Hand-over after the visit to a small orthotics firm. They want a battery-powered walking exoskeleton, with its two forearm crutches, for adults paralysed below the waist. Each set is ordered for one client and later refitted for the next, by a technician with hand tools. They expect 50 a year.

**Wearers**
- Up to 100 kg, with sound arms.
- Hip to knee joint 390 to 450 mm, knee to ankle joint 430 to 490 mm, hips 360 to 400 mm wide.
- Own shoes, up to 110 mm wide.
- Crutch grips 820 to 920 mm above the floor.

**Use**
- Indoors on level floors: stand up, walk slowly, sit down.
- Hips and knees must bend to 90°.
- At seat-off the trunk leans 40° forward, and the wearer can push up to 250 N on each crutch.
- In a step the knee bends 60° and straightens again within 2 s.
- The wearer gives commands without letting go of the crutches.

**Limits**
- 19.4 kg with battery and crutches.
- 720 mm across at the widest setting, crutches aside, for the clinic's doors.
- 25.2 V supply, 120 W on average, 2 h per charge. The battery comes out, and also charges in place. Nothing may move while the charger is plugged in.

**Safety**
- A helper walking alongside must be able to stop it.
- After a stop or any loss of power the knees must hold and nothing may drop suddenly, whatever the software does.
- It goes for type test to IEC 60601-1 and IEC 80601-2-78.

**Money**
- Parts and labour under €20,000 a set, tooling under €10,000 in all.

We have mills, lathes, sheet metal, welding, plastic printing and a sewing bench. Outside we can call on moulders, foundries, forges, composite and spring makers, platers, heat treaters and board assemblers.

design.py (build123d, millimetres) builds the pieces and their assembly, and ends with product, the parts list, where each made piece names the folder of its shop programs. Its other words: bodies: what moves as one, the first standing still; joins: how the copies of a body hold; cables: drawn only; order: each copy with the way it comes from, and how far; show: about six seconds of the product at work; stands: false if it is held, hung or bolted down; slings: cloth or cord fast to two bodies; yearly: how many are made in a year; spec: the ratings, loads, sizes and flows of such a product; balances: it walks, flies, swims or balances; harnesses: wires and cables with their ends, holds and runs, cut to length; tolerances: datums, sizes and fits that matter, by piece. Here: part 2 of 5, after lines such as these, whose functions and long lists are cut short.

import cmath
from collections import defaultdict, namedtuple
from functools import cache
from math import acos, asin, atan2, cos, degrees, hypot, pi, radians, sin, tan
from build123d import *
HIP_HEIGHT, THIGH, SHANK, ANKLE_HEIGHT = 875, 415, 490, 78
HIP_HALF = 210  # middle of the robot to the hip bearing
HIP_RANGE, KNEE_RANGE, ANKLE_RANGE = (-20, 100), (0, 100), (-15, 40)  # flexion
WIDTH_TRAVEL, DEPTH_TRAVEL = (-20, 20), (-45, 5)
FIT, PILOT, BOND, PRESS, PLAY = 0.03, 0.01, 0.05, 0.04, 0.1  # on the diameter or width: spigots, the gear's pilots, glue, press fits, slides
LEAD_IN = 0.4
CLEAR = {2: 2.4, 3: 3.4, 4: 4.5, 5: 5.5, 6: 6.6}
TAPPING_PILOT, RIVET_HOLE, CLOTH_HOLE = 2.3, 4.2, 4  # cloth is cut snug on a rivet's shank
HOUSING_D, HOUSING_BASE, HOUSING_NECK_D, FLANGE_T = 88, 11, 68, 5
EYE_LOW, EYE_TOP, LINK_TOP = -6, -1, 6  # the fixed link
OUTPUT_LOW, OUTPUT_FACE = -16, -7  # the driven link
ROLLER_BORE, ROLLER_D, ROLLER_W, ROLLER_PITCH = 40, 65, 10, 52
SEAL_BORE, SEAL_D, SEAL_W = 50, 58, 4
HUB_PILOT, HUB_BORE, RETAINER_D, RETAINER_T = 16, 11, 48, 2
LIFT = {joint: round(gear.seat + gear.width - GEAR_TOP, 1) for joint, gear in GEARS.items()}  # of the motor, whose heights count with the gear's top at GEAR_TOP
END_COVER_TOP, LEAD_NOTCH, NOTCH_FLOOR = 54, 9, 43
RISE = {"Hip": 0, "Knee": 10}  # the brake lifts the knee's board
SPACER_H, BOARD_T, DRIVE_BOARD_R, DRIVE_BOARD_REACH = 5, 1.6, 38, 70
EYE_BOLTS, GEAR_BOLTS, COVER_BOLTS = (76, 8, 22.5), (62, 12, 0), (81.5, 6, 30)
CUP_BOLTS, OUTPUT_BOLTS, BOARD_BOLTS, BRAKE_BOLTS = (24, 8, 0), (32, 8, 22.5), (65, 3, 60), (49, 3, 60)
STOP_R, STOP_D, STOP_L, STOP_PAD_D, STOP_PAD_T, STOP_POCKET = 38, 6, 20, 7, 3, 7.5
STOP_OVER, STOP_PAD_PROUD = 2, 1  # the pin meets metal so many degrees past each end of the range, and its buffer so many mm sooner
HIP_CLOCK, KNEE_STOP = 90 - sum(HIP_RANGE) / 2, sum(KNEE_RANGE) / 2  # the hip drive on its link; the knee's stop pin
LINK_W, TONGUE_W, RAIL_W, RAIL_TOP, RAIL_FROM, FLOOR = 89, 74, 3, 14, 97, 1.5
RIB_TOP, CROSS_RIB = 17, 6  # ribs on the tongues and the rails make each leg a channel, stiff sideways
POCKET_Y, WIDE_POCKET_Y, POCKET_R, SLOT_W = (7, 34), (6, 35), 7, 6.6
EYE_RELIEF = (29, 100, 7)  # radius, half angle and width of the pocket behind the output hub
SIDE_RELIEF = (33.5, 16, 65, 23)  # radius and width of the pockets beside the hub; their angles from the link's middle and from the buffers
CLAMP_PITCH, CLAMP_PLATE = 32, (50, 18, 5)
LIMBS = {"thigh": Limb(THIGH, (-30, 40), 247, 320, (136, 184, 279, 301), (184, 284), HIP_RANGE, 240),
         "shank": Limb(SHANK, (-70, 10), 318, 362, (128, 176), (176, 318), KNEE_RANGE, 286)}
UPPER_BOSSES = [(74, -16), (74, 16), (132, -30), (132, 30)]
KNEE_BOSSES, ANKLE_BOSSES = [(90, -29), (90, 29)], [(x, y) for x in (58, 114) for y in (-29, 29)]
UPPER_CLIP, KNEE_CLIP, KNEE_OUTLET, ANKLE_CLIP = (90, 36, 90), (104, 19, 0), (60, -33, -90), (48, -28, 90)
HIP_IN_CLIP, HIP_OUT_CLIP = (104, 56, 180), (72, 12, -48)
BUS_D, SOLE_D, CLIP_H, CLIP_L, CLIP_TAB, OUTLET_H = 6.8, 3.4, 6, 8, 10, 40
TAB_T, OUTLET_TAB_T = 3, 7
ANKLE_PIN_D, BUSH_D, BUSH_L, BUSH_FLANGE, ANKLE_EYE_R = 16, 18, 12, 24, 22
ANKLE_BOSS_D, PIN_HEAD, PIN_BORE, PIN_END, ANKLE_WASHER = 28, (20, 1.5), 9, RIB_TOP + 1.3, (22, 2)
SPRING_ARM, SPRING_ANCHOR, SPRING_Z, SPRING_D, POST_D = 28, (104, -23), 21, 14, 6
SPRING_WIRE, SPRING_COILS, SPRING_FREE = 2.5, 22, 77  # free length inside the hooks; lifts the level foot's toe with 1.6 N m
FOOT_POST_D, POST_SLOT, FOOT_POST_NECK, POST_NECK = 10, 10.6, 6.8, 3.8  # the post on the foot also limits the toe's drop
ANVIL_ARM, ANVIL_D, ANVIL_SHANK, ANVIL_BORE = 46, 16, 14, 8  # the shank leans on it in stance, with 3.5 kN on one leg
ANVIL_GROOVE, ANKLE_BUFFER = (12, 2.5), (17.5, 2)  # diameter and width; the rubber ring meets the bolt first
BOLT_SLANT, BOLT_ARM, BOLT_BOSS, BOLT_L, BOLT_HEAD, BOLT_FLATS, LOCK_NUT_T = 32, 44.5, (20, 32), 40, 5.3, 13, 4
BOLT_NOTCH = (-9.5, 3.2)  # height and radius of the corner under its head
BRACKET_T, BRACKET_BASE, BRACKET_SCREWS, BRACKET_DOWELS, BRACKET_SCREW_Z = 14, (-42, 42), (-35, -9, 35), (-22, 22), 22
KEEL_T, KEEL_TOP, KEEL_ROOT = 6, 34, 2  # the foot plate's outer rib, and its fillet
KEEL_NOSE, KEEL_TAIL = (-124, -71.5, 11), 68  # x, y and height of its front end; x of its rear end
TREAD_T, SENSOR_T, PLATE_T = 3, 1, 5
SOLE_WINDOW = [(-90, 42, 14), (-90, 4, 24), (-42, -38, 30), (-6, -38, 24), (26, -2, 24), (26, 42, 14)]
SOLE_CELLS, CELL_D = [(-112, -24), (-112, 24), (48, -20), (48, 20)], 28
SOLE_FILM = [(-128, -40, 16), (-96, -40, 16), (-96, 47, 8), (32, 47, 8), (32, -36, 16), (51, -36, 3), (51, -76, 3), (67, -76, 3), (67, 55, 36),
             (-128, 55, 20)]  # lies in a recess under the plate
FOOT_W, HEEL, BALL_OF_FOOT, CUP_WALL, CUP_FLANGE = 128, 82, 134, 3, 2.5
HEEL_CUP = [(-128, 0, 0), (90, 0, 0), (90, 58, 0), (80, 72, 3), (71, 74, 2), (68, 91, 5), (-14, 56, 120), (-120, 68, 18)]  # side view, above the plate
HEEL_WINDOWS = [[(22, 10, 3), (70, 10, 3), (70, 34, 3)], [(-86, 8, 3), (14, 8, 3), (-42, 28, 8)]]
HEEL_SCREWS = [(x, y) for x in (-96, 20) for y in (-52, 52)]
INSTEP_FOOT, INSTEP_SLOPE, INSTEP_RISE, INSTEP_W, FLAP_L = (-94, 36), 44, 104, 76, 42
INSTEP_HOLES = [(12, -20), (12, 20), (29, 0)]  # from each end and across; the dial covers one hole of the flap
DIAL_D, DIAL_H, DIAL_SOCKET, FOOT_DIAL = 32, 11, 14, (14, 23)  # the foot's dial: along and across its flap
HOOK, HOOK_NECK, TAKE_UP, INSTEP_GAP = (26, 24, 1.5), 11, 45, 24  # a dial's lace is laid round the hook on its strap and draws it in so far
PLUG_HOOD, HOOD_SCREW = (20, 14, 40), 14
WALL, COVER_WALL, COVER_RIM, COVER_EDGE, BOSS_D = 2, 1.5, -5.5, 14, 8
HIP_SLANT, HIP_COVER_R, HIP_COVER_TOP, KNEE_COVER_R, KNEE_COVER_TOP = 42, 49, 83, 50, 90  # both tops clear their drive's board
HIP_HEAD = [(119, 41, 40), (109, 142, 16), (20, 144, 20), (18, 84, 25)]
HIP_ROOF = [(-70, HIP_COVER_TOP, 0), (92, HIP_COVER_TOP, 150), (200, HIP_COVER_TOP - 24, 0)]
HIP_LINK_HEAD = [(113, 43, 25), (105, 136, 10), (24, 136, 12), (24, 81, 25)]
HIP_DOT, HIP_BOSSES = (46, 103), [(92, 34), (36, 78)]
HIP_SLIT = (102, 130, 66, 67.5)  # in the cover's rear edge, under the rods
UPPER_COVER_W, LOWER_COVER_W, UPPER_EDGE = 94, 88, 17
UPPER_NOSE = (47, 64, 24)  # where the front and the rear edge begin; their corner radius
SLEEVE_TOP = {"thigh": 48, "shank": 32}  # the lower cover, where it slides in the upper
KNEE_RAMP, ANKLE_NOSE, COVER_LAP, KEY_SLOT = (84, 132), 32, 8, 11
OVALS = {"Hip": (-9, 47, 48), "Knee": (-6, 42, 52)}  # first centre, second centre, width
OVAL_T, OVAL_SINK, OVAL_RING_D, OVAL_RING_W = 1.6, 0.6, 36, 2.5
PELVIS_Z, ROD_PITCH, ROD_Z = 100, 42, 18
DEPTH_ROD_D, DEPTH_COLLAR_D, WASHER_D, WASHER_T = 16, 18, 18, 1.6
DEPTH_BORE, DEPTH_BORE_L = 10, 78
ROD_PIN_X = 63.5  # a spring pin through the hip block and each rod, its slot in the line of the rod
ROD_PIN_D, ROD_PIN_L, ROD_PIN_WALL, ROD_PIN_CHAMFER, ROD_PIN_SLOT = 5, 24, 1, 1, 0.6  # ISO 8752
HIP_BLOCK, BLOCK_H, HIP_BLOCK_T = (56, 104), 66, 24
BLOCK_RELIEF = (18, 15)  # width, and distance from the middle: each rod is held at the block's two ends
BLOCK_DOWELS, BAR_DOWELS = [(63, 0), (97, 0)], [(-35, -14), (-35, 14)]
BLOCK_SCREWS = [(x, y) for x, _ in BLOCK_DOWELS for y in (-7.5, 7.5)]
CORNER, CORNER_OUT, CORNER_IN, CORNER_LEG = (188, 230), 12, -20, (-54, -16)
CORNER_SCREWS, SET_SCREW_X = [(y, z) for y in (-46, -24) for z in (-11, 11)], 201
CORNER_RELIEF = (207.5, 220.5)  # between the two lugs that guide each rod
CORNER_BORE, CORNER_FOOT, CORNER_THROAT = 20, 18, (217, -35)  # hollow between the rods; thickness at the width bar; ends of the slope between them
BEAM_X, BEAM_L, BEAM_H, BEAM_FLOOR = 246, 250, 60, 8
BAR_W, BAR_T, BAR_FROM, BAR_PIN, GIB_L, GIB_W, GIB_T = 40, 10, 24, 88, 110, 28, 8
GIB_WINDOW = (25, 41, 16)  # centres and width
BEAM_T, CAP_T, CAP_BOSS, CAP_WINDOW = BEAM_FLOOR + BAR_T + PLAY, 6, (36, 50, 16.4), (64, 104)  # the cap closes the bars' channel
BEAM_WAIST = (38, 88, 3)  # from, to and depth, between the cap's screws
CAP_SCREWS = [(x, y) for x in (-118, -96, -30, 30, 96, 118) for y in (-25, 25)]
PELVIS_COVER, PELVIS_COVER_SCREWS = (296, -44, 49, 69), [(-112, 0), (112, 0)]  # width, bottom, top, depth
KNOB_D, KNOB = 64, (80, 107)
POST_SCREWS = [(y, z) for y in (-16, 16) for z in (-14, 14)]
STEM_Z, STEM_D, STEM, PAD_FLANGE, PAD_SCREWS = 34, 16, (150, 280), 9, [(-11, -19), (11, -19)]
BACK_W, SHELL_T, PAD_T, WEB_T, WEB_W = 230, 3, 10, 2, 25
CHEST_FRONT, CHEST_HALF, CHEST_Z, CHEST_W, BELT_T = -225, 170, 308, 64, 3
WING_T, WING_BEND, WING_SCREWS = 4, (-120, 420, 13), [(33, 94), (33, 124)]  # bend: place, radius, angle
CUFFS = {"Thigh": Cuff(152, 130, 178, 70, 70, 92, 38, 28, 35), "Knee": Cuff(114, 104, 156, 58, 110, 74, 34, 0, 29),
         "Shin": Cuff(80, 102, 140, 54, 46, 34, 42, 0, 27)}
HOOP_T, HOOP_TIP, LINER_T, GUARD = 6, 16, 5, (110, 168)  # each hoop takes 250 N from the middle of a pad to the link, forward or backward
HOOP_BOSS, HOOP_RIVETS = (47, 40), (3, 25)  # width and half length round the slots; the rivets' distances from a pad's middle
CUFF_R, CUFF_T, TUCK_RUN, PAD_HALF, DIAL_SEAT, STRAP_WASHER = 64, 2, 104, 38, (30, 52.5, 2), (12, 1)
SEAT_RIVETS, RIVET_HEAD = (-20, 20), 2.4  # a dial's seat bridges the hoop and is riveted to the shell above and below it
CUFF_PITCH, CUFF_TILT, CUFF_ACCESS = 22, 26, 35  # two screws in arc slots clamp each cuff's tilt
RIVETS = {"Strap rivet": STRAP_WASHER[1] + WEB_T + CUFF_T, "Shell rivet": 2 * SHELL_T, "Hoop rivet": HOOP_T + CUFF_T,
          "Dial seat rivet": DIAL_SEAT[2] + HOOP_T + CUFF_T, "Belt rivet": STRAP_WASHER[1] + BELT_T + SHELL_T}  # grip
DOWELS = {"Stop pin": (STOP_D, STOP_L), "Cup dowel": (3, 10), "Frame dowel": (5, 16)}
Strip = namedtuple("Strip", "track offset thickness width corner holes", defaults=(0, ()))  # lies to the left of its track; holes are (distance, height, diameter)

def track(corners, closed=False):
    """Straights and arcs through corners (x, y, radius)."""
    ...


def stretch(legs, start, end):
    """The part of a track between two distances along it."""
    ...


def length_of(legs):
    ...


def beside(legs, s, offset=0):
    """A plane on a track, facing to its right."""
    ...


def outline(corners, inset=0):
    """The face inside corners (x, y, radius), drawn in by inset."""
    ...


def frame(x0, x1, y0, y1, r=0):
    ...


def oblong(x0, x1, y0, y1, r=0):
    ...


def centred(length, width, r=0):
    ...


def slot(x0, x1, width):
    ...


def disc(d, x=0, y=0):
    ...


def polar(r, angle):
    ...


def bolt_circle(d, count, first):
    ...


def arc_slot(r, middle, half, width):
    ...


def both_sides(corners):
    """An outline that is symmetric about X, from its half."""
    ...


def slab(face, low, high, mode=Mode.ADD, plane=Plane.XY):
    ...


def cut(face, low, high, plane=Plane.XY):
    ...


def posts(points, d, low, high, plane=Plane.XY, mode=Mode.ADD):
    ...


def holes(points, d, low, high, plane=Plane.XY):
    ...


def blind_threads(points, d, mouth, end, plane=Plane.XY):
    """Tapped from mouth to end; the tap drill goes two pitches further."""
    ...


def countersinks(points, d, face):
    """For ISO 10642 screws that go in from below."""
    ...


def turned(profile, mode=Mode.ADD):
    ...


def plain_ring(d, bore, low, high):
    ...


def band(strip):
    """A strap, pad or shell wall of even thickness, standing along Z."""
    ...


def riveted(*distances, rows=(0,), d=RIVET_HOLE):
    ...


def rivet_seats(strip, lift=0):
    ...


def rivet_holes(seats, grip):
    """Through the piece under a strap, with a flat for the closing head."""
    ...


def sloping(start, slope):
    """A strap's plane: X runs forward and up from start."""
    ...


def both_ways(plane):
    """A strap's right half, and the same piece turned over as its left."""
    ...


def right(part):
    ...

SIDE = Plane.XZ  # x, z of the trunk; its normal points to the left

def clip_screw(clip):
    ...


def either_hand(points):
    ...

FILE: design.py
def slanted(along, across, r=0):
    """A corner given along and across the hip link's slant."""
    p = complex(along, across) * cmath.exp(1j * radians(HIP_SLANT))
    return p.real, p.imag, r


def drive_eye(stops, clock=0):
    """The seat of a drive: a spigot that centres the housing and clamps its bearing, the seal's bore, screws and stop pin."""
    cut(disc(HOUSING_D + 0.6), EYE_TOP, LINK_TOP)
    slab(disc(ROLLER_D - FIT), EYE_TOP, 0)
    cut(disc(SEAL_D), EYE_LOW, 0)
    countersinks(bolt_circle(*EYE_BOLTS[:2], EYE_BOLTS[2] + clock), 4, EYE_LOW)
    holes(stops, STOP_D, EYE_LOW, EYE_TOP)


def cover_screw_holes(points, low, top):
    holes(points, CLEAR[3], low, top)
    holes(points, 6.5, low, top - 5)


def pockets(spans, low, top, across=POCKET_Y):
    for x0, x1 in spans:
        for hand in (1, -1):
            cut(oblong(x0, x1, hand * across[0], hand * across[1], POCKET_R), low + FLOOR, top)


def make_left_hip_link():
    r = HOUSING_D / 2
    with BuildPart() as link:
        slab(outline([slanted(-r, r, r), slanted(-r, -r, r), slanted(r, -r), *HIP_LINK_HEAD, slanted(r, r)]), EYE_LOW, LINK_TOP)
        cut(outline([slanted(*c) for c in frame(-60, 26, -60, 60)]), EYE_TOP, LINK_TOP)
        drive_eye([polar(STOP_R, HIP_CLOCK)], HIP_CLOCK)
        cut(oblong(44, 98, 116, 131, POCKET_R), EYE_LOW + FLOOR, LINK_TOP)
        cut(outline([(46, 32, 7), (80, 32, 7), (96, 84, 7), (46, 84, 7)]), EYE_LOW + FLOOR, LINK_TOP)
        cut(oblong(70, 90, 88, 112, POCKET_R), EYE_LOW + FLOOR, LINK_TOP)
        cut(oblong(19, 40, 47, 66, POCKET_R), EYE_LOW + FLOOR, LINK_TOP)
        holes([(x, PELVIS_Z + y) for x, y in BLOCK_SCREWS] + WING_SCREWS + [HIP_DOT], 5, EYE_LOW, LINK_TOP)
        holes([(x, PELVIS_Z + y) for x, y in BLOCK_DOWELS], DOWELS["Frame dowel"][0], EYE_LOW, LINK_TOP)
        holes([clip_screw(HIP_IN_CLIP), clip_screw(HIP_OUT_CLIP)], 3, EYE_LOW, LINK_TOP)
        cover_screw_holes(HIP_BOSSES, EYE_LOW, LINK_TOP)
    return link.part


def make_right_hip_link():
    return right(make_left_hip_link())


def stop_angle(limb, short=0):
    """From the middle of the stop pocket to the pin, when it is so many mm short of the metal."""
    return (limb.span[1] - limb.span[0]) / 2 + STOP_OVER - degrees(short / STOP_R)


def buffer_angle(limb):
    """From the middle of the stop pocket to the rubber buffer that lies on a ledge at each end."""
    return stop_angle(limb, STOP_PAD_PROUD) + 2 * degrees(asin((STOP_D + STOP_PAD_D) / 4 / STOP_R))


def eye_relief():
    return arc_slot(EYE_RELIEF[0], 180, *EYE_RELIEF[1:])


def side_relief(limb, hand):
    r, width, first, spared = SIDE_RELIEF
    last = 180 - buffer_angle(limb) - spared
    return arc_slot(r, hand * (first + last) / 2, (last - first) / 2, width)


def upper_link(limb):
    """Bolts to a drive's output; its rails guide the lower link."""
    r, half, land = LINK_W / 2, TONGUE_W / 2 + RAIL_W, UPPER_BOSSES[-1][0]
    walls = [RAIL_FROM + 8, land - 6, land + 6, *(x + k * CROSS_RIB / 2 for x in limb.ribs for k in (-1, 1)), limb.end - CROSS_RIB]
    threads = {limb.clamp, limb.clamp + CLAMP_PITCH, *(x + k * CUFF_PITCH / 2 for x in limb.cuffs for k in (-1, 1))}
    with BuildPart() as link:
        slab(outline(both_sides([(-r, r, r), (RAIL_FROM + 3, r, 30), (land - 8, half, 30), (limb.end, half, 8)])), OUTPUT_LOW, OUTPUT_FACE)
        for hand in (1, -1):
            slab(oblong(RAIL_FROM, limb.end - 16, hand * TONGUE_W / 2, hand * half), OUTPUT_FACE, RAIL_TOP)
        pockets(zip(walls[::2], walls[1::2]), OUTPUT_LOW, OUTPUT_FACE, WIDE_POCKET_Y)
        cut(oblong(limb.cuffs[1] + CUFF_PITCH / 2 + 7, limb.clamp - 12, -20, 20), OUTPUT_LOW + FLOOR, OUTPUT_FACE)
        cut(arc_slot(STOP_R, 180, stop_angle(limb, (STOP_PAD_D - STOP_D) / 2), STOP_PAD_D), OUTPUT_FACE - STOP_POCKET, OUTPUT_FACE)
        cut(arc_slot(STOP_R, 180, buffer_angle(limb), STOP_PAD_D), OUTPUT_FACE - STOP_PAD_T, OUTPUT_FACE)
        cut(eye_relief(), OUTPUT_LOW + FLOOR, OUTPUT_FACE)
        for hand in (1, -1):
            cut(side_relief(limb, hand), OUTPUT_LOW + FLOOR, OUTPUT_FACE)
        cut(disc(HUB_PILOT), OUTPUT_LOW, OUTPUT_FACE)
        holes(bolt_circle(*OUTPUT_BOLTS), CLEAR[5], OUTPUT_LOW, OUTPUT_FACE)
        holes(bolt_circle(*OUTPUT_BOLTS), 9.5, OUTPUT_LOW, OUTPUT_LOW + 5)
        holes([(x, 0) for x in threads], 6, OUTPUT_LOW, OUTPUT_FACE)
        holes(either_hand([clip_screw(UPPER_CLIP)]), 3, OUTPUT_LOW, OUTPUT_FACE)
        cover_screw_holes(UPPER_BOSSES, OUTPUT_LOW, OUTPUT_FACE)
    return link.part


def make_upper_thigh_link():
    return upper_link(LIMBS["thigh"])


def make_upper_shank_link():
    return upper_link(LIMBS["shank"])


def slot_span(limb):
    """Where the clamp screws stand at the ends of the travel, measured up from the lower joint."""
    return limb.length + limb.travel[0] - limb.clamp - CLAMP_PITCH, limb.length + limb.travel[1] - limb.clamp


def tongue(limb, ribs_from, pockets_from):
    """The slot's ends stop the slide on the clamp screws."""
    (near, far), spare = slot_span(limb), (SLOT_W - 6) / 2
    for hand in (1, -1):
        slab(oblong(ribs_from, far - 12, hand * POCKET_Y[1], hand * (TONGUE_W - PLAY) / 2), LINK_TOP, RIB_TOP)
    cut(slot(near + spare, far - spare, SLOT_W), EYE_LOW, LINK_TOP)
    pockets([(pockets_from, far + 9)], EYE_LOW, LINK_TOP)


def make_lower_thigh_link():
    limb, r, half = LIMBS["thigh"], HOUSING_D / 2, (TONGUE_W - PLAY) / 2
    with BuildPart() as link:
        slab(outline(both_sides([(-r, r, r), (45, r, 30), (70, half, 30), (slot_span(limb)[1] + 14, half, 6)])), EYE_LOW, LINK_TOP)
        cut(oblong(-60, 26, -60, 60), EYE_TOP, LINK_TOP)
        drive_eye(either_hand([polar(STOP_R, KNEE_STOP)]))
        tongue(limb, 78, 110)
        cut(oblong(52, 96, -18, 18, POCKET_R), EYE_LOW + FLOOR, LINK_TOP)
        holes(either_hand([clip_screw(KNEE_CLIP), clip_screw(KNEE_OUTLET)]), 3, EYE_LOW, LINK_TOP)
        cover_screw_holes(KNEE_BOSSES, EYE_LOW, LINK_TOP)
    return link.part


def make_lower_shank_link():
    limb, r, half = LIMBS["shank"], ANKLE_EYE_R, (TONGUE_W - PLAY) / 2
    sweep = ANKLE_MIDDLE - ANKLE_RANGE[0] - degrees((POST_SLOT - FOOT_POST_D) / 2 / SPRING_ARM)
    with BuildPart() as link:
        slab(outline(both_sides([(-r, r - 4, r - 2), (16, half, 20), (slot_span(limb)[1] + 14, half, 6)])), EYE_LOW, LINK_TOP)
        slab(disc(ANKLE_BOSS_D), LINK_TOP, RIB_TOP)
        cut(disc(BUSH_D), EYE_LOW, RIB_TOP)
        cut(arc_slot(SPRING_ARM, 0, sweep, POST_SLOT), EYE_LOW, LINK_TOP)
        holes([(ANVIL_ARM, 0)], ANVIL_SHANK, EYE_LOW, LINK_TOP)
        tongue(limb, 56, 121)
        pockets([(65, 97)], EYE_LOW, LINK_TOP)
        holes(either_hand([SPRING_ANCHOR]), POST_D, EYE_LOW, LINK_TOP)
        holes(either_hand([clip_screw(ANKLE_CLIP)]), 3, EYE_LOW, LINK_TOP)
        cover_screw_holes(ANKLE_BOSSES, EYE_LOW, LINK_TOP)
    return link.part


def make_clamp_plate():
    with BuildPart() as plate:
        slab(centred(*CLAMP_PLATE[:2], 4), 0, CLAMP_PLATE[2])
        holes([(-CLAMP_PITCH / 2, 0), (CLAMP_PITCH / 2, 0)], CLEAR[6], 0, CLAMP_PLATE[2])
    return plate.part


def cable_clip(bore, height, tab=TAB_T):
    """The loom snaps in from above and runs along X; one screw holds the tab."""
    half = bore / 2 + 2
    with BuildPart() as clip:
        section = [(-half, 0, 0), (CLIP_TAB + 4, 0, 0), (CLIP_TAB + 4, tab, 1), (half, tab, 1), (half, height + half - 1, 2), (-half, height + half - 1, 2)]
        slab(outline(section), -CLIP_L / 2, CLIP_L / 2, plane=Plane.YZ)
        cut(disc(bore, 0, height), -CLIP_L, CLIP_L, Plane.YZ)
        cut(centred(2 * CLIP_L, 0.55 * bore), height, height + half)
        holes([(0, CLIP_TAB)], CLEAR[3], 0, tab)
    return clip.part


def make_bus_cable_clip():
    return cable_clip(BUS_D, CLIP_H)


def make_sole_cable_clip():
    return cable_clip(SOLE_D, CLIP_H)


def make_knee_cable_post():
    return cable_clip(SOLE_D, OUTLET_H, OUTLET_TAB_T)


# ================================================================ Leg covers

def cover_body(plan, roof, rim, edge, inset=0, slant=0):
    """A cover's outside, or with an inset the room in it: an outline under a curved roof, the edge between them rounded."""
    side = [(roof[0][0], rim - 20, 0), *roof, (roof[-1][0], rim - 20, 0)]
    with BuildPart() as solid:
        slab(outline(plan, inset), rim, rim + 150)
        slab(outline(side, inset), -300, 300, Mode.INTERSECT, Plane.XZ.rotated((0, 0, slant)))
        walls = [e for f in solid.faces() if abs(f.normal_at().Z) < 1e-6 for e in f.edges()]
        fillet([e for f in solid.faces() if f.normal_at().Z > 0.3 for e in f.edges() if e in walls], edge - inset)
    return solid.part


def cover_shell(plan, roof, rim, edge, bosses, seat, slant=0):
    """The hollow cover, with bosses that reach down to its link and take screws from the inner side."""
    with BuildPart() as room:
        add(cover_body(plan, roof, rim, edge, COVER_WALL, slant))
        holes(bosses, BOSS_D, seat, seat + 150)
    with BuildPart() as cover:
        add(cover_body(plan, roof, rim, edge, 0, slant))
        add(room.part, mode=Mode.SUBTRACT)
        holes(bosses, TAPPING_PILOT, seat, seat + 10)
    return cover.part


def cable_notch(clip, height, reach):
    """Open to the rim, so that the cover goes on over the laid loom."""
    x, y, way = clip
    across = Plane((x, y, 0), x_dir=(*polar(1, way + 90), 0), z_dir=(*polar(1, way), 0))
    cut(oblong(-6, 6, -40, height + 6, 5), 0, reach, across)


def board_back(joint):
    return END_COVER_TOP + LIFT[joint] + SPACER_H + RISE[joint] + BOARD_T


def make_left_hip_cover():
    r, seat = HIP_COVER_R, LINK_TOP + 5
    plan = [slanted(-r, r, r), slanted(-r, -r, r), *HIP_HEAD]
    with BuildPart() as cover:
        add(cover_shell(plan, HIP_ROOF, COVER_RIM, COVER_EDGE, HIP_BOSSES, LINK_TOP, HIP_SLANT))
        with BuildPart():  # the well of the outside screw
            posts([HIP_DOT], 15, LINK_TOP, HIP_COVER_TOP)
            add(cover_body(plan, HIP_ROOF, COVER_RIM, COVER_EDGE, COVER_WALL / 2, HIP_SLANT), mode=Mode.INTERSECT)
        holes([HIP_DOT], 12, seat, HIP_COVER_TOP)
        holes([HIP_DOT], CLEAR[5], LINK_TOP, seat)
        cut(Rot(0, 0, HIP_SLANT) * oval_recess("Hip"), HIP_COVER_TOP - OVAL_SINK, HIP_COVER_TOP)
        for z in (PELVIS_Z - ROD_PITCH / 2, PELVIS_Z + ROD_PITCH / 2):
            cut(oblong(z - 10, z + 10, -40, ROD_Z + 10, 9.9), 90, 130, Plane.YZ)
        cut(oblong(*HIP_SLIT), HIP_COVER_TOP - 26, HIP_COVER_TOP)
        cable_notch(HIP_IN_CLIP, LINK_TOP + CLIP_H, -25)
        cable_notch(HIP_OUT_CLIP, LINK_TOP + CLIP_H, 25)
    return cover.part


def make_right_hip_cover():
    return right(make_left_hip_cover())


def upper_cover(name):
    (front, rear, r), half, seam, top = UPPER_NOSE, UPPER_COVER_W / 2, LIMBS[name].seam, SLEEVE_TOP[name] + COVER_WALL + 1
    plan = [(front, -half, r), (seam + 60, -half, r), (seam + 60, half, r), (rear, half, r)]
    roof = [(30, top - 16, 0), (100, top, 24), (seam + 80, top, 0)]  # a facet slopes from a crease to the nose
    with BuildPart() as cover:
        add(cover_shell(plan, roof, OUTPUT_LOW + 0.5, UPPER_EDGE, UPPER_BOSSES, OUTPUT_FACE))
        cut(oblong(seam, seam + 100, -60, 60), OUTPUT_LOW, 100)
        cut(outline([(0, -half - 1, 0), (front + r, -half - 1, 0), (rear + r, half + 1, 0), (0, half + 1, 0)]), OUTPUT_LOW, OUTPUT_FACE)  # the link comes out to its joint
        cable_notch(UPPER_CLIP, OUTPUT_FACE + CLIP_H, 25)
    return cover.part


def make_left_thigh_cover():
    return upper_cover("thigh")


def make_right_thigh_cover():
    return right(upper_cover("thigh"))


def make_left_shank_cover():
    return upper_cover("shank")


def make_right_shank_cover():
    return right(upper_cover("shank"))


def sleeve_end(limb):
    return limb.length - limb.seam + limb.travel[1] + COVER_LAP


def open_sleeve(limb):
    """Opens the end that slides in the upper cover, and the slot through which a key reaches the clamp screws."""
    cut(oblong(sleeve_end(limb), 400, -60, 60), OUTPUT_LOW, 100)
    cut(slot(slot_span(limb)[0], limb.length - limb.seam + limb.travel[1] - KEY_SLOT, KEY_SLOT), LINK_TOP, 100)


def make_left_knee_cover():
    r, half, low = KNEE_COVER_R, LOWER_COVER_W / 2, SLEEVE_TOP["thigh"]
    plan = both_sides([(-r, r, r), (50, r, 300), (120, half, 300), (300, half, 20)])
    roof = [(-70, KNEE_COVER_TOP, 0), (KNEE_RAMP[0], KNEE_COVER_TOP, 45), (KNEE_RAMP[1], low, 50), (320, low, 0)]
    with BuildPart() as cover:
        add(cover_shell(plan, roof, COVER_RIM, COVER_EDGE, KNEE_BOSSES, LINK_TOP))
        open_sleeve(LIMBS["thigh"])
        cut(oval_recess("Knee"), KNEE_COVER_TOP - OVAL_SINK, KNEE_COVER_TOP)
        cable_notch(KNEE_OUTLET, LINK_TOP + OUTLET_H, 25)
    return cover.part


def make_right_knee_cover():
    return right(make_left_knee_cover())


def make_left_ankle_cover():
    half, top = LOWER_COVER_W / 2, SLEEVE_TOP["shank"]
    plan = both_sides([(-ANKLE_NOSE, half, 34), (300, half, 20)])
    roof = [(-50, top - 10, 0), (30, top, 300), (320, top, 0)]
    with BuildPart() as cover:
        add(cover_shell(plan, roof, COVER_RIM, COVER_EDGE, ANKLE_BOSSES, LINK_TOP))
        open_sleeve(LIMBS["shank"])
        cable_notch(ANKLE_CLIP, LINK_TOP + CLIP_H, -25)
    return cover.part


def make_right_ankle_cover():
    return right(make_left_ankle_cover())


def oval_recess(joint):
    first, second, width = OVALS[joint]
    return slot(first, second, width + 0.6)


def oval(joint):
    with BuildPart() as cap:
        slab(slot(*OVALS[joint]), 0, OVAL_T)
        chamfer(cap.edges().group_by(Axis.Z)[-1], 0.8)
        with Locations((OVALS[joint][0], 0)):
            add(plain_ring(OVAL_RING_D + 0.5, OVAL_RING_D - 2 * OVAL_RING_W - 0.5, OVAL_T - 0.6, OVAL_T), mode=Mode.SUBTRACT)
        holes([(OVALS[joint][0], 0)], 7, OVAL_T - 0.6, OVAL_T)
    return cap.part


def make_hip_cap():
    return oval("Hip")


def make_knee_cap():
    return oval("Knee")


def make_cap_ring():
    return plain_ring(OVAL_RING_D, OVAL_RING_D - 2 * OVAL_RING_W, 0, 1)


# ================================================================ Ankle and foot
# Foot pieces: X runs backward from under the ankle, Y inward from the middle of the foot.

SOLE_T = TREAD_T + PLATE_T
ANKLE_MIDDLE = (sum(ANKLE_RANGE) + STOP_OVER) / 2  # the anvil meets its bolt before the post reaches the end of its slot
SPRING_POST = polar(SPRING_ARM, 90 + ANKLE_MIDDLE)  # on the bracket, above the ankle and a little ahead of it
BRACKET_Y = -(FOOT_W + BRACKET_T) / 2 - 2
KEEL_Y = BRACKET_Y - (BRACKET_T + KEEL_T) / 2
BOLT_FACE = ANVIL_ARM * sin(radians(ANKLE_RANGE[1] - BOLT_SLANT)) + ANVIL_D / 2
SOLE_SOCKET = (59, BRACKET_Y + 2, 22)
INSTEP_TRACK = track(both_sides([(0, -FOOT_W / 2, 0), (INSTEP_RISE, -FOOT_W / 2, 50)]))
INSTEP_OVER = stretch(INSTEP_TRACK, FLAP_L + INSTEP_GAP, length_of(INSTEP_TRACK))
INSTEP_FLAP = Strip(stretch(INSTEP_TRACK, 0, FLAP_L), -BELT_T, BELT_T, INSTEP_W, 8, [(s, z, CLOTH_HOLE) for s, z in INSTEP_HOLES])
INSTEP_STRAP = Strip(INSTEP_OVER, -BELT_T, BELT_T, INSTEP_W, 8, [(length_of(INSTEP_OVER) - s, z, CLOTH_HOLE) for s, z in INSTEP_HOLES])
INSTEP_PATCH = Strip(stretch(INSTEP_OVER, length_of(INSTEP_OVER) - 104, length_of(INSTEP_OVER) - 46), -BELT_T - WEB_T, WEB_T, 38, 3)
INSTEP_PLACES = both_ways(sloping(INSTEP_FOOT, INSTEP_SLOPE))
INSTEP_RIVETS = [INSTEP_PLACES[0] * seat for seat in rivet_seats(INSTEP_FLAP) + rivet_seats(INSTEP_STRAP)]

def bolt_plane(along):
    """On the bracket, across the stop bolt; its normal points at the anvil."""
    return Plane((*polar(BOLT_ARM, 90 + BOLT_SLANT), 0), x_dir=(*polar(1, 90 + BOLT_SLANT), 0), z_dir=(*polar(1, BOLT_SLANT), 0)).offset(-along)


def by_bolt(along, above, r):
    """A corner of the bracket, given along the stop bolt and above it."""
    p = bolt_plane(along).from_local_coords((above, 0, 0))
    return p.X, p.Y, r


def make_ankle_bracket():
    """Screwed and pinned to the side of the foot plate's keel; its front arm holds the stop bolt."""
    base, (front, back), (near, far), row = SOLE_T + KEEL_ROOT + 0.5 - ANKLE_HEIGHT, BRACKET_BASE, BOLT_BOSS, BRACKET_SCREW_Z - ANKLE_HEIGHT
    shoulder = KEEL_TOP - ANKLE_HEIGHT
    with BuildPart() as bracket:
        side = [(front, base, 3), (back, base, 3), (back, shoulder, 6), (17, shoulder, 14), (16, 5, 16), (-2, 40.5, 8.5),
                by_bolt(near, *BOLT_NOTCH), by_bolt(near, 7, 2), by_bolt(far, 7, 2), by_bolt(far, -14, 12), (-17, -16, 20), (-19, shoulder, 14),
                (front, shoulder, 6)]
        slab(outline(side), -BRACKET_T / 2, BRACKET_T / 2)
        cut(oblong(-7, 6, shoulder - 2, -18, 6.5), -BRACKET_T, BRACKET_T)
        holes([(6.5, row), (-21, 11)], 13, -BRACKET_T, BRACKET_T)
        holes([(0, 0)], ANKLE_PIN_D, -BRACKET_T, BRACKET_T)
        holes([SPRING_POST], FOOT_POST_D, -BRACKET_T, BRACKET_T)
        holes([(x, row) for x in BRACKET_SCREWS], 6, -BRACKET_T, BRACKET_T)
        holes([(x, row) for x in BRACKET_DOWELS], DOWELS["Frame dowel"][0], -BRACKET_T, BRACKET_T)
        holes([(0, 0)], 8, -far, -near, bolt_plane(0))
    return bracket.part


def make_ankle_anvil(oversize=0):
    """Hardened, and pressed into the link's inner side up to its head; the buffer's groove has a round floor."""
    (neck, width), seat, end = ANVIL_GROOVE, ANVIL_SHANK + PRESS + oversize, OUTPUT_FACE - BRACKET_T
    with BuildPart() as anvil:
        turned([(ANVIL_BORE, end), (ANVIL_D, end, 0.8), (ANVIL_D, EYE_LOW), (seat, EYE_LOW), (seat, LINK_TOP, LEAD_IN + oversize / 2), (ANVIL_BORE, LINK_TOP)])
        revolve(Plane.XZ * Pos(0, OUTPUT_FACE - BRACKET_T / 2) * slot((neck + width) / 2, ANVIL_D, width), Axis.Z, mode=Mode.SUBTRACT)
    return anvil.part


def make_ankle_buffer():
    return plain_ring(ANKLE_BUFFER[0], ANVIL_GROOVE[0] + 0.5, 0, ANKLE_BUFFER[1])


def hexagon(flats):
    return outline([(*p, 0) for p in bolt_circle(flats / cos(radians(30)), 6, 0)])


def make_ankle_stop_bolt():
    with BuildPart() as bolt:
        turned([(0, -BOLT_L), (8, -BOLT_L, 0.8), (8, 0), (BOLT_FLATS + 2.2, 0), (BOLT_FLATS + 2.2, BOLT_HEAD, 1.2), (0, BOLT_HEAD)])
        slab(hexagon(BOLT_FLATS), -BOLT_L, BOLT_HEAD, Mode.INTERSECT)
    return bolt.part


def make_ankle_lock_nut():
    with BuildPart() as nut:
        turned([(8, 0), (BOLT_FLATS + 2.2, 0, 1.2), (BOLT_FLATS + 2.2, LOCK_NUT_T, 1.2), (8, LOCK_NUT_T)])
        slab(hexagon(BOLT_FLATS), 0, LOCK_NUT_T, Mode.INTERSECT)
    return nut.part


def make_ankle_pin():
    """Pressed through the whole bracket up to its head."""
    low, (head, thick), seat, journal = OUTPUT_FACE - BRACKET_T, PIN_HEAD, ANKLE_PIN_D + PRESS, ANKLE_PIN_D - FIT
    with BuildPart() as pin:
        turned([(0, 0), (PIN_BORE, 0), (PIN_BORE, low - thick), (head, low - thick, LEAD_IN), (head, low), (seat, low), (seat, OUTPUT_FACE - 1),
                (journal, OUTPUT_FACE), (journal, PIN_END, LEAD_IN), (0, PIN_END)])
        blind_threads([(0, 0)], 6, PIN_END, PIN_END - 12)
    return pin.part


def make_ankle_washer():
    return plain_ring(ANKLE_WASHER[0], CLEAR[6], 0, ANKLE_WASHER[1])


def make_ankle_bush():
    with BuildPart() as bush:
        turned([(ANKLE_PIN_D, 1 - BUSH_L), (BUSH_D, 1 - BUSH_L, LEAD_IN), (BUSH_D, 0), (BUSH_FLANGE, 0), (BUSH_FLANGE, 1), (ANKLE_PIN_D, 1)])
    return bush.part


def spring_post(d, neck, length):
    """Grooved pin with a neck for the spring's hook."""
    low, high, top = SPRING_Z - 1.4, SPRING_Z + 1.4, SPRING_Z + 5
    with BuildPart() as pin:
        turned([(0, top - length), (d, top - length, LEAD_IN), (d, low), (neck, low), (neck, high), (d, high), (d, top, LEAD_IN), (0, top)])
    return pin.part


def make_ankle_spring_post():
    return spring_post(FOOT_POST_D, FOOT_POST_NECK, 45)


def make_spring_anchor():
    return spring_post(POST_D, POST_NECK, 30)


def make_ankle_spring(side):
    return plain_ring(SPRING_D, SPRING_D - 2 * SPRING_WIRE, 0, (spring_ends(side)[1] - spring_ends(side)[0]).length)


def keel_track():
    """From the heel along the bracket, and inward to the plate's front edge."""
    return track([(KEEL_TAIL, KEEL_Y, 0), (BRACKET_BASE[0] - 8, KEEL_Y, 60), (*KEEL_NOSE[:2], 0)])


def sole_outline():
    half, y, rim = FOOT_W / 2, KEEL_NOSE[1], KEEL_T / 2 + KEEL_ROOT + 0.5
    corners = [(-BALL_OF_FOOT, y - rim + 1, 10), (BRACKET_BASE[0] - 8, KEEL_Y - rim, 60), (HEEL, KEEL_Y - rim, 12), (HEEL, half, 46), (-BALL_OF_FOOT, half, 25)]
    return (outline(corners) - outline(SOLE_WINDOW)).face()


def foot_plate_blank():
    """With its keel at full height."""
    x, y, _ = SOLE_SOCKET
    with BuildPart() as plate:
        add(Pos(0, 0, (KEEL_TOP - TREAD_T) / 2) * band(Strip(keel_track(), -KEEL_T / 2, KEEL_T, KEEL_TOP - TREAD_T)))
        ends = plate.edges().filter_by(Axis.Z).sort_by(Axis.X)
        fillet(ends[:2] + ends[-2:], 2)
        slab(sole_outline(), 0, PLATE_T)
        cut(outline(SOLE_FILM, -0.5), 0, SENSOR_T)
        cut(Pos(x, y) * centred(14, 10, 3.2), 0, PLATE_T)  # the sensor's socket stands up through it
        holes(HEEL_SCREWS + [(x + HOOD_SCREW, y)], 3, 0, PLATE_T)
        for row, d in ((BRACKET_SCREWS, CLEAR[6]), (BRACKET_DOWELS, DOWELS["Frame dowel"][0])):
            holes([(along, BRACKET_SCREW_Z - TREAD_T) for along in row], d, -KEEL_Y - KEEL_T, KEEL_T - KEEL_Y, SIDE)
    return plate.part


def keel_slopes():
    """Low end and crest of the keel's front and rear slope, in the plate's side view."""
    return [((end + way, KEEL_NOSE[2] - TREAD_T), (crest, KEEL_TOP - TREAD_T)) for end, crest, way in zip((KEEL_NOSE[0], KEEL_TAIL), BRACKET_BASE, (-1, 0.5))]


def make_left_foot_plate():
    """Its keel takes the floor's push at the front edge to the ankle bracket."""
    with BuildPart() as plate:
        add(foot_plate_blank())
        deck = plate.faces().filter_by(Axis.Z).group_by(Axis.Z)[-2][0]
        fillet(deck.inner_wires().sort_by(Axis.Y)[0].edges(), KEEL_ROOT)
        for end, crest in keel_slopes():
            cut(outline([(*end, 0), (*crest, 0), (end[0], crest[1], 0)]), 0, FOOT_W, SIDE)
    return plate.part


def make_right_foot_plate():
    return right(make_left_foot_plate())


def make_tread():
    """Bonded to the plate round the sensor, not to the sensor, so that it can be renewed."""
    with BuildPart() as tread:
        slab(sole_outline(), 0, TREAD_T)
    return tread.part


def make_left_sole_sensor():
    x, y, top = SOLE_SOCKET
    with BuildPart() as film:
        slab(outline(SOLE_FILM), 0, SENSOR_T)
        slab(Pos(x, y) * centred(12, 8, 1), 0, top - TREAD_T)
        for cell in SOLE_CELLS:
            with Locations(cell):
                add(plain_ring(CELL_D, CELL_D - 2, SENSOR_T - 0.3, SENSOR_T), mode=Mode.SUBTRACT)
    return film.part


def make_right_sole_sensor():
    return right(make_left_sole_sensor())


def make_sole_plug_hood():
    """Covers the sensor's plug; its roof grips the loom, which snaps in through a slit on the bracket's side."""
    length, width, height = PLUG_HOOD
    with BuildPart() as hood:
        slab(centred(length, width, 4), 0, height)
        fillet(hood.edges().group_by(Axis.Z)[-1], 3)
        slab(slot(length / 2, HOOD_SCREW, 8), 0, CUP_FLANGE)
        cut(centred(length - 2 * WALL, width - 2 * WALL, 2), 0, height - CLIP_L)
        cut(disc(SOLE_D), 0, height)
        cut(oblong(-length, 0, -0.28 * SOLE_D, 0.28 * SOLE_D), 0, height)
        holes([(HOOD_SCREW, 0)], CLEAR[3], 0, CUP_FLANGE)
    return hood.part


def make_heel_cup():
    plan = both_sides([(-2 * BALL_OF_FOOT, FOOT_W / 2, 0), (HEEL, FOOT_W / 2, 50)])
    with BuildPart() as cup:
        slab(outline(plan), 0, 100)
        cut(outline(plan, CUP_WALL), CUP_FLANGE, 100)
        cut(outline(plan, 19), 0, CUP_FLANGE)
        slab(outline(HEEL_CUP), -FOOT_W, FOOT_W, Mode.INTERSECT, SIDE)
        for window in HEEL_WINDOWS:
            cut(outline(window), -FOOT_W, FOOT_W, SIDE)
        holes(HEEL_SCREWS, CLEAR[3], 0, CUP_FLANGE)
        rivet_holes([Pos(0, 0, -SOLE_T) * seat for seat in INSTEP_RIVETS], BELT_T + CUP_WALL)
    return cup.part


def make_instep_flap():
    return band(INSTEP_FLAP)


def make_instep_strap():
    return band(INSTEP_STRAP)


def make_instep_patch():
    return band(INSTEP_PATCH)


def make_lacing_dial():
    with BuildPart() as dial:
        turned([(0, 5), (DIAL_SOCKET, 5), (DIAL_SOCKET, 0), (DIAL_D - 2, 0), (DIAL_D - 2, 1), (DIAL_D - 8, 1), (DIAL_D - 8, 3), (DIAL_D, 3),
                (DIAL_D, DIAL_H, 2), (DIAL_D - 10, DIAL_H), (DIAL_D - 12, DIAL_H - 1), (0, DIAL_H - 1)])
        holes(bolt_circle(DIAL_D + 2, 16, 0), 4, 3, DIAL_H)
    return dial.part


def make_lace_hook():
    """Sewn through its flange to a strap's free end; the slack lace lifts off over its head."""
    length, width, flange = HOOK
    with BuildPart() as hook:
        slab(centred(length, width, 5), 0, flange)
        turned([(0, flange), (HOOK_NECK, flange), (HOOK_NECK, flange + 2.5), (HOOK_NECK + 6, flange + 2.5), (HOOK_NECK + 6, flange + 5, 1.2), (0, flange + 5)])
    return hook.part


# ================================================================ Cuffs
# X runs backward and Y inward from between the screws in the link. Turned over, each fits the other leg.

def cuff_corners(name):
    c = CUFFS[name]
    front, rear = ([(x, HOOP_T, CUFF_R)] * bool(c.tuck) for x in (TUCK_RUN - c.front, c.rear - TUCK_RUN))
    first, *others = frame(-c.front, c.rear, HOOP_T + c.tuck, HOOP_T + c.width, CUFF_R)
    return [*rear, *others, first, *front]


@cache
def cuff_track(name):
    """Twice round the shell's outside from the screws, and the distances to the front, the screws again and the rear."""
    lap = track([(0, HOOP_T, 0), *cuff_corners(name), (0, HOOP_T, 0)])
    rear, front = (length_of(lap[:k]) + leg.length / 2 for k, leg in enumerate(lap) if not leg.bend and abs(leg.heading.real) < 1e-6)
    once = length_of(lap)
    return lap[:-1] + [lap[-1]._replace(length=lap[-1].length + lap[0].length)] + lap[1:], front, once, once + rear


def cuff_strap_track(name):
    """From the shell's rear end round the inner side to the front, where it rides over the hoop and its rivet."""
    c, (legs, front, screw, rear), lift = CUFFS[name], cuff_track(name), HOOP_T + RIVET_HEAD
    run = stretch(legs, rear + c.wrap - 37, screw + front + min(c.dial - DIAL_D / 2 - 10 - TAKE_UP, HOOP_RIVETS[0] + 10))
    k = next(k for k, leg in enumerate(run) if not leg.bend and leg.heading.real < -0.99)
    return run[:k] + [run[k]._replace(length=run[k].length + lift)] + [leg._replace(start=leg.start - lift) for leg in run[k + 1:]]


def cuff_strips(name):
    c, (legs, front, screw, rear) = CUFFS[name], cuff_track(name)
    end, guard, dial, seat = rear + c.wrap, GUARD[0] / 2, front + c.dial, DIAL_SEAT[0] / 2
    past = stretch(legs, rear, rear + CUFF_R)[0].length  # the hoop runs on past each pad's middle to the end of the straight
    access, hoop_rivets = [(screw, 0, CUFF_ACCESS)], riveted(front + HOOP_RIVETS[0], *(rear - s for s in HOOP_RIVETS[::-1]))

    def strip(first, last, offset, thickness, width, corner=0, punched=()):
        return Strip(stretch(legs, first, last), offset, thickness, width, corner, [(s - first, z, d) for s, z, d in punched])

    return {"shell": strip(front - 45, end, 0, CUFF_T, c.height, 14, access),
            "hoop": strip(front - past, rear + past, -HOOP_T, HOOP_T, HOOP_BOSS[0] + 2, 0, hoop_rivets),
            "seat": strip(dial - seat, dial + seat, -HOOP_T - DIAL_SEAT[2], HOOP_T + DIAL_SEAT[2], DIAL_SEAT[1], 0, riveted(dial, rows=SEAT_RIVETS)),
            "liner": strip(front + guard + 3 if name == "Shin" else front - 40, end - 5, CUFF_T, LINER_T, c.height - 4, 8, access),
            "strap": Strip(cuff_strap_track(name), -WEB_T, WEB_T, WEB_W, 0, riveted(10, 24, d=CLOTH_HOLE)),
            "guard": strip(front - guard, front + guard, CUFF_T, SHELL_T, GUARD[1]),
            "pad": strip(front - guard + 10, front + guard - 10, CUFF_T + SHELL_T, LINER_T, GUARD[1] - 40, 10)}


def cuff_rivets(name):
    strips = cuff_strips(name)
    return {"Hoop rivet": rivet_seats(strips["hoop"]), "Dial seat rivet": rivet_seats(strips["seat"]), "Strap rivet": rivet_seats(strips["strap"], STRAP_WASHER[1])}


def dial_plane(name):
    legs, front, _, _ = cuff_track(name)
    return beside(legs, front + CUFFS[name].dial, -HOOP_T - DIAL_SEAT[2] - 0.5)


def cuff_shell(name):
    wall, (legs, _, _, rear) = cuff_strips(name)["shell"], cuff_track(name)
    with BuildPart() as shell:
        add(band(wall))
        if name == "Thigh":  # a bead along each edge
            with Locations((0, 0, wall.width / 2 - 6), (0, 0, 6 - wall.width / 2)):
                add(band(Strip(stretch(wall.track, 8, length_of(wall.track) - 8), -1.5, 2, 4)))
        if name == "Knee":  # a lug to draw it open by
            slab(centred(24, 22, 6) - centred(20, 18, 4), -1, 8, plane=beside(legs, rear + 40))
        for rivet, seats in cuff_rivets(name).items():
            rivet_holes(seats, RIVETS[rivet])
    return shell.part


def tilt_slots():
    return [arc_slot(CUFF_PITCH / 2, middle, CUFF_TILT, CLEAR[6]) for middle in (90, 270)]


def cuff_hoop(name):
    """Widest round its slots, and narrower toward its tips as the moment falls."""
    strip, (width, run), root = cuff_strips(name)["hoop"], HOOP_BOSS, CUFFS[name].hoop / 2
    tip, flat = strip.track[0].start.imag, CUFF_PITCH / 2 + 4
    with BuildPart() as hoop:
        slab(outline(both_sides([(-1, root, 0), (tip, HOOP_TIP / 2, 4)])), -200, 200, plane=Plane.YZ)
        slab(outline(both_sides([(-run, root - 1, 0), (-flat / 2, width / 2, 30), (flat / 2, width / 2, 30), (run, root - 1, 0)])), -3 * HOOP_T, 1, plane=Plane.XZ)
        add(band(strip), mode=Mode.INTERSECT)
        for opening in tilt_slots():
            cut(opening, -HOOP_T, 0, Plane.XZ)
    return hoop.part


def fitting_pad(name):
    """Firm foam in the cuff's rear, and turned over in its front, chosen to suit the wearer's leg."""
    c, lining = CUFFS[name], CUFF_T + LINER_T
    outer, inner, half = HOOP_T + c.tuck / 2, HOOP_T + c.width, c.height / 2 - 5
    with BuildPart() as pad:
        slab(outline(cuff_corners(name), lining), -half, half)
        cut(outline(frame(-2 * c.front, c.rear - c.pad, outer, inner, (inner - outer) / 2), lining), -half, half)
        slab(Pos(0, (outer + inner) / 2) * oblong(0, c.rear, -PAD_HALF, PAD_HALF), -half, half, Mode.INTERSECT)
        fillet([e for face in pad.faces().filter_by(Axis.Y) for e in face.edges().filter_by(Axis.Z)], 2)
    return pad.part


def dial_seat(name):
    """Bridges the hoop, which needs no hole for it; its spigot takes the lace's pull."""
    saddle, local, (length, width, _) = cuff_strips(name)["seat"], dial_plane(name).to_local_coords, DIAL_SEAT
    with BuildPart() as seat:
        add(local(band(saddle)))
        slab(centred(length, width, 14), -2 * HOOP_T, 0, Mode.INTERSECT)
        turned([(0, -3), (DIAL_D - 3, -3), (DIAL_D - 3, 0), (DIAL_SOCKET - 0.2, 0), (DIAL_SOCKET - 0.2, 4.5, LEAD_IN), (0, 4.5)])
        legs, front, _, rear = cuff_track(name)
        add(local(band(Strip(stretch(legs, front, rear), -HOOP_T, HOOP_T + 1, CUFFS[name].hoop - 0.5))), mode=Mode.SUBTRACT)
    return seat.part


def make_thigh_dial_seat():
    return dial_seat("Thigh")


def make_dial_seat():
    return dial_seat("Knee")


def make_strap_washer():
    return plain_ring(STRAP_WASHER[0], 4.3, 0, STRAP_WASHER[1])


def make_rivet(name):
    grip, dome = RIVETS[name], [(7, 0), (6.2, 0.9), (4.6, 1.7), (2.4, 2.2), (0, 2.4)]
    with BuildPart() as rivet:
        turned([(d, -grip - z) for d, z in dome[::-1]] + [(4, -grip), (4, 0)] + dome)
    return rivet.part


def make_thigh_cuff_shell():
    return cuff_shell("Thigh")


def make_thigh_cuff_hoop():
    return cuff_hoop("Thigh")


def make_thigh_fitting_pad():
    return fitting_pad("Thigh")


def make_thigh_cuff_liner():
    return band(cuff_strips("Thigh")["liner"])


def make_thigh_cuff_strap():
    return band(cuff_strips("Thigh")["strap"])


def make_knee_cuff_shell():
    return cuff_shell("Knee")


def make_knee_cuff_hoop():
    return cuff_hoop("Knee")


def make_knee_fitting_pad():
    return fitting_pad("Knee")


def make_knee_cuff_liner():
    return band(cuff_strips("Knee")["liner"])


def make_knee_cuff_strap():
    return band(cuff_strips("Knee")["strap"])


def make_shin_cuff_shell():
    return cuff_shell("Shin")


def make_shin_cuff_hoop():
    return cuff_hoop("Shin")


def make_shin_fitting_pad():
    return fitting_pad("Shin")


def make_shin_cuff_liner():
    return band(cuff_strips("Shin")["liner"])


def make_shin_cuff_strap():
    return band(cuff_strips("Shin")["strap"])


def make_shin_guard():
    with BuildPart() as guard:
        add(band(cuff_strips("Shin")["guard"]))
        slab(Pos(HOOP_T + CUFFS["Shin"].width / 2, 0) * centred(94, GUARD[1] - 2, 34), -200, 0, Mode.INTERSECT, Plane.YZ)
        for rivet in ("Dial seat rivet", "Hoop rivet"):  # room for their heads
            rivet_holes(cuff_rivets("Shin")[rivet], RIVETS[rivet] - 1)
    return guard.part


def make_shin_pad():
    return band(cuff_strips("Shin")["pad"])


# ================================================================ Pelvis
# Beam pieces: X runs across the robot, Y up, Z backward from the beam's front face.

ROD_Y = HIP_HALF + ROD_Z
ROD_PAIR = (-ROD_PITCH / 2, ROD_PITCH / 2)
ROD_PINS = [(ROD_PIN_X, y) for y in ROD_PAIR]
ROD_END = CORNER[1] + DEPTH_TRAVEL[1]
CAP_TOP, BOSS_TOP = BEAM_T + CAP_T, BEAM_T + CAP_BOSS[2]
PELVIS_COVER_SEAT = CAP_TOP + 10.5  # of its screws


def make_hip_block(bored=True, pinned=True):
    width, waist = BLOCK_RELIEF
    with BuildPart() as block:
        slab(oblong(*HIP_BLOCK, -BLOCK_H / 2, BLOCK_H / 2, 3), LINK_TOP, LINK_TOP + HIP_BLOCK_T)
        for hand in (1, -1):
            cut(Pos(sum(HIP_BLOCK) / 2, 0) * oblong(-width / 2, width / 2, hand * waist, hand * BLOCK_H, 6.5), LINK_TOP, LINK_TOP + HIP_BLOCK_T)
        if bored:
            holes([(y, ROD_Z) for y in ROD_PAIR], DEPTH_ROD_D, *HIP_BLOCK, Plane.YZ)
        holes(BLOCK_SCREWS, CLEAR[5], LINK_TOP, LINK_TOP + HIP_BLOCK_T)
        holes([(sum(HIP_BLOCK) / 2, 0)], 18, LINK_TOP, LINK_TOP + HIP_BLOCK_T)
        holes(BLOCK_DOWELS, DOWELS["Frame dowel"][0], LINK_TOP, LINK_TOP + HIP_BLOCK_T)
        if pinned:
            holes(ROD_PINS, ROD_PIN_D, LINK_TOP, LINK_TOP + HIP_BLOCK_T)
    return block.part


def make_depth_rod(pinned=True):
    """Pressed into the hip block and pinned; the collar stops the slide at its shortest."""
    (front, block), collar = HIP_BLOCK, CORNER[0] + DEPTH_TRAVEL[0]
    with BuildPart() as rod:
        turned([(0, front + DEPTH_BORE_L + 1.8), (DEPTH_BORE, front + DEPTH_BORE_L), (DEPTH_BORE, front),
                (DEPTH_ROD_D + PRESS, front, 0.8), (DEPTH_ROD_D + PRESS, block), (DEPTH_COLLAR_D, block), (DEPTH_COLLAR_D, collar),
                (DEPTH_ROD_D - PLAY, collar), (DEPTH_ROD_D - PLAY, ROD_END, 0.8), (0, ROD_END)])
        blind_threads([(0, 0)], 6, ROD_END, ROD_END - 11)
        if pinned:
            holes([(0, ROD_PIN_X)], ROD_PIN_D, -DEPTH_ROD_D, DEPTH_ROD_D, Plane.YZ)
    return rod.part


def make_rod_pin():
    with BuildPart() as pin:
        with Locations((0, 0, -ROD_PIN_L / 2)):
            Cylinder(ROD_PIN_D / 2, ROD_PIN_L)
            chamfer(pin.edges().filter_by(GeomType.CIRCLE), ROD_PIN_CHAMFER, 0.5 * ROD_PIN_WALL)
            Cylinder(ROD_PIN_D / 2 - ROD_PIN_WALL, ROD_PIN_L, mode=Mode.SUBTRACT)
        with Locations((0, -ROD_PIN_D / 2, -ROD_PIN_L / 2)):
            Box(ROD_PIN_SLOT, ROD_PIN_D, ROD_PIN_L, mode=Mode.SUBTRACT)
    return pin.part


def make_rod_stop_washer():
    return plain_ring(WASHER_D, CLEAR[6], 0, WASHER_T)


def corner_blank():
    (front, back), (inner, outer), bar = CORNER, CORNER_LEG, BEAM_X + BEAM_FLOOR
    with BuildPart() as block:
        slab(oblong(front, CORNER_RELIEF[0], CORNER_IN, CORNER_OUT), -BLOCK_H / 2, BLOCK_H / 2)
        slab(oblong(CORNER_RELIEF[1], back, -CORNER_OUT, CORNER_OUT), -BLOCK_H / 2, BLOCK_H / 2)
        leg = [(front, CORNER_IN, 0), (CORNER_THROAT[0], CORNER_IN, 8), (bar - CORNER_FOOT, CORNER_THROAT[1], 8), (bar - CORNER_FOOT, inner, 4),
               (bar, inner, 0), (bar, outer, 0), (back, outer, 6.5), (back, CORNER_OUT, 0), (front, CORNER_OUT, 0)]
        slab(outline(leg), -BAR_W / 2, BAR_W / 2)
    return block.part


def make_corner_block():
    """Y runs outward from the rods. Turned over, it fits the other side."""
    (front, back), bar = CORNER, BEAM_X + BEAM_FLOOR
    with BuildPart() as block:
        add(corner_blank())
        holes([(0, z) for z in ROD_PAIR], DEPTH_ROD_D, front, back, Plane.YZ)
        holes([(sum(CORNER_LEG) / 2, 0)], 18, front, bar, Plane.YZ)
        holes([(0, 0)], CORNER_BORE, front, bar, Plane.YZ)
        holes([(SET_SCREW_X, 0)], 18, 0, -CORNER_IN, Plane.XZ)
        blind_threads(CORNER_SCREWS, 6, bar, bar - 12, Plane.YZ)
        holes(BAR_DOWELS, DOWELS["Frame dowel"][0], bar - 9, bar, Plane.YZ)
        holes([(SET_SCREW_X, z) for z in ROD_PAIR], 8, 0, -CORNER_IN, Plane.XZ)
    return block.part


def make_corner_cover():
    """Z runs outward from the rods."""
    plan, top = frame(CORNER[0] - 4, CORNER[1] + 4, -38.5, 38.5, 10), CORNER_OUT + 7
    roof = [(CORNER[0] - 20, top, 0), (CORNER[1] + 20, top, 0)]
    with BuildPart() as cover:
        add(cover_body(plan, roof, CORNER_LEG[1] + 6, 7))
        add(cover_body(plan, roof, CORNER_LEG[1] + 6, 7, COVER_WALL), mode=Mode.SUBTRACT)
        slab(oblong(CORNER[0] + 10, CORNER[1] - 10, -20, 20, 4), CORNER_OUT, top - 1)  # bonding pad
        for y in ROD_PAIR:
            for half, (x0, x1) in ((DEPTH_COLLAR_D / 2 + 0.5, (CORNER[0] - 10, CORNER[0] + 4)), (WASHER_D / 2 + 0.5, (CORNER[1] - 4, CORNER[1] + 10))):
                cut(oblong(y - half, y + half, -40, half, half - 0.1), x0, x1, Plane.YZ)
    return cover.part


def make_width_bar():
    half = (BAR_W - PLAY) / 2
    spare = (SLOT_W - STOP_D) / 2
    with BuildPart() as bar:
        slab(oblong(BAR_FROM, ROD_Y + CORNER_LEG[1], -half, half, 3), -BAR_T / 2, BAR_T / 2)
        cut(slot(BAR_PIN - WIDTH_TRAVEL[1] + spare, BAR_PIN - WIDTH_TRAVEL[0] - spare, SLOT_W), -BAR_T, BAR_T)
        cut(oblong(BAR_FROM + 8, BAR_FROM + 34, -9, 9, POCKET_R), -BAR_T, BAR_T)
        holes([(ROD_Y + y, z) for y, z in CORNER_SCREWS], CLEAR[6], -BAR_T, BAR_T)
        holes([(ROD_Y + sum(CORNER_LEG) / 2, 0)], 16, -BAR_T, BAR_T)
        holes([(ROD_Y + y, z) for y, z in BAR_DOWELS], DOWELS["Frame dowel"][0], -BAR_T, BAR_T)
    return bar.part


def beam_plan():
    near, far, deep = BEAM_WAIST
    waists = [oblong(hand * near, hand * far, edge * (BEAM_H / 2 - deep), edge * BEAM_H, POCKET_R) for hand in (1, -1) for edge in (1, -1)]
    return (centred(BEAM_L, BEAM_H, 3) - waists).face()


def make_pelvic_beam():
    with BuildPart() as beam:
        slab(beam_plan(), 0, BEAM_T)
        cut(centred(2 * BEAM_L, BAR_W), BEAM_FLOOR, BEAM_T)
        for hand in (1, -1):
            for near, far in ((28, BAR_PIN - 8), (BAR_PIN + 8, 114)):
                cut(oblong(hand * near, hand * far, -15, 15, POCKET_R), 0, BEAM_FLOOR)
        cut(centred(18, 30, POCKET_R), 0, BEAM_FLOOR)
        blind_threads(CAP_SCREWS, 5, BEAM_T, BEAM_T - 11.5)
        holes(POST_SCREWS + [(-BAR_PIN, 0), (BAR_PIN, 0)], 6, 0, BEAM_FLOOR)
    return beam.part


def make_clamp_gib():
    """Lies in the cap's pocket; the knob presses it onto both width bars, so that they keep their setting."""
    with BuildPart() as gib:
        slab(centred(GIB_L, GIB_W, POCKET_R), 0, GIB_T)
        for turn in (0, 180):
            cut(Rot(0, 0, turn) * slot(*GIB_WINDOW), 0, GIB_T)
    return gib.part


def make_beam_cap():
    """The rear guide of both width bars: it bears on their edges all along, and across their whole width at its ends."""
    length, width, top = CAP_BOSS
    with BuildPart() as cap:
        slab(beam_plan(), 0, CAP_T)
        slab(centred(length, width, 4), 0, top)
        cut(centred(GIB_L + 1, GIB_W + 1, POCKET_R), 0, GIB_T + 0.5)
        for hand in (1, -1):
            cut(oblong(hand * CAP_WINDOW[0], hand * CAP_WINDOW[1], -GIB_W / 2, GIB_W / 2, POCKET_R), 0, CAP_T)
        holes(CAP_SCREWS, CLEAR[5], 0, CAP_T)
        holes(PELVIS_COVER_SCREWS, 5, 0, CAP_T)
        blind_threads(PAD_SCREWS, 5, top, top - 9)
        holes([(0, 0)], 10, 0, top)
    return cap.part


def make_width_clamp_knob():
    tip, (low, top) = BEAM_FLOOR + BAR_T + GIB_T, KNOB
    with BuildPart() as knob:
        turned([(0, tip), (10, tip, 1), (10, tip + 25), (24, tip + 25), (24, low), (KNOB_D, low, 3), (KNOB_D, top, 4), (0, top)])
        holes(bolt_circle(KNOB_D + 6, 12, 15), 11, low, top)
    return knob.part
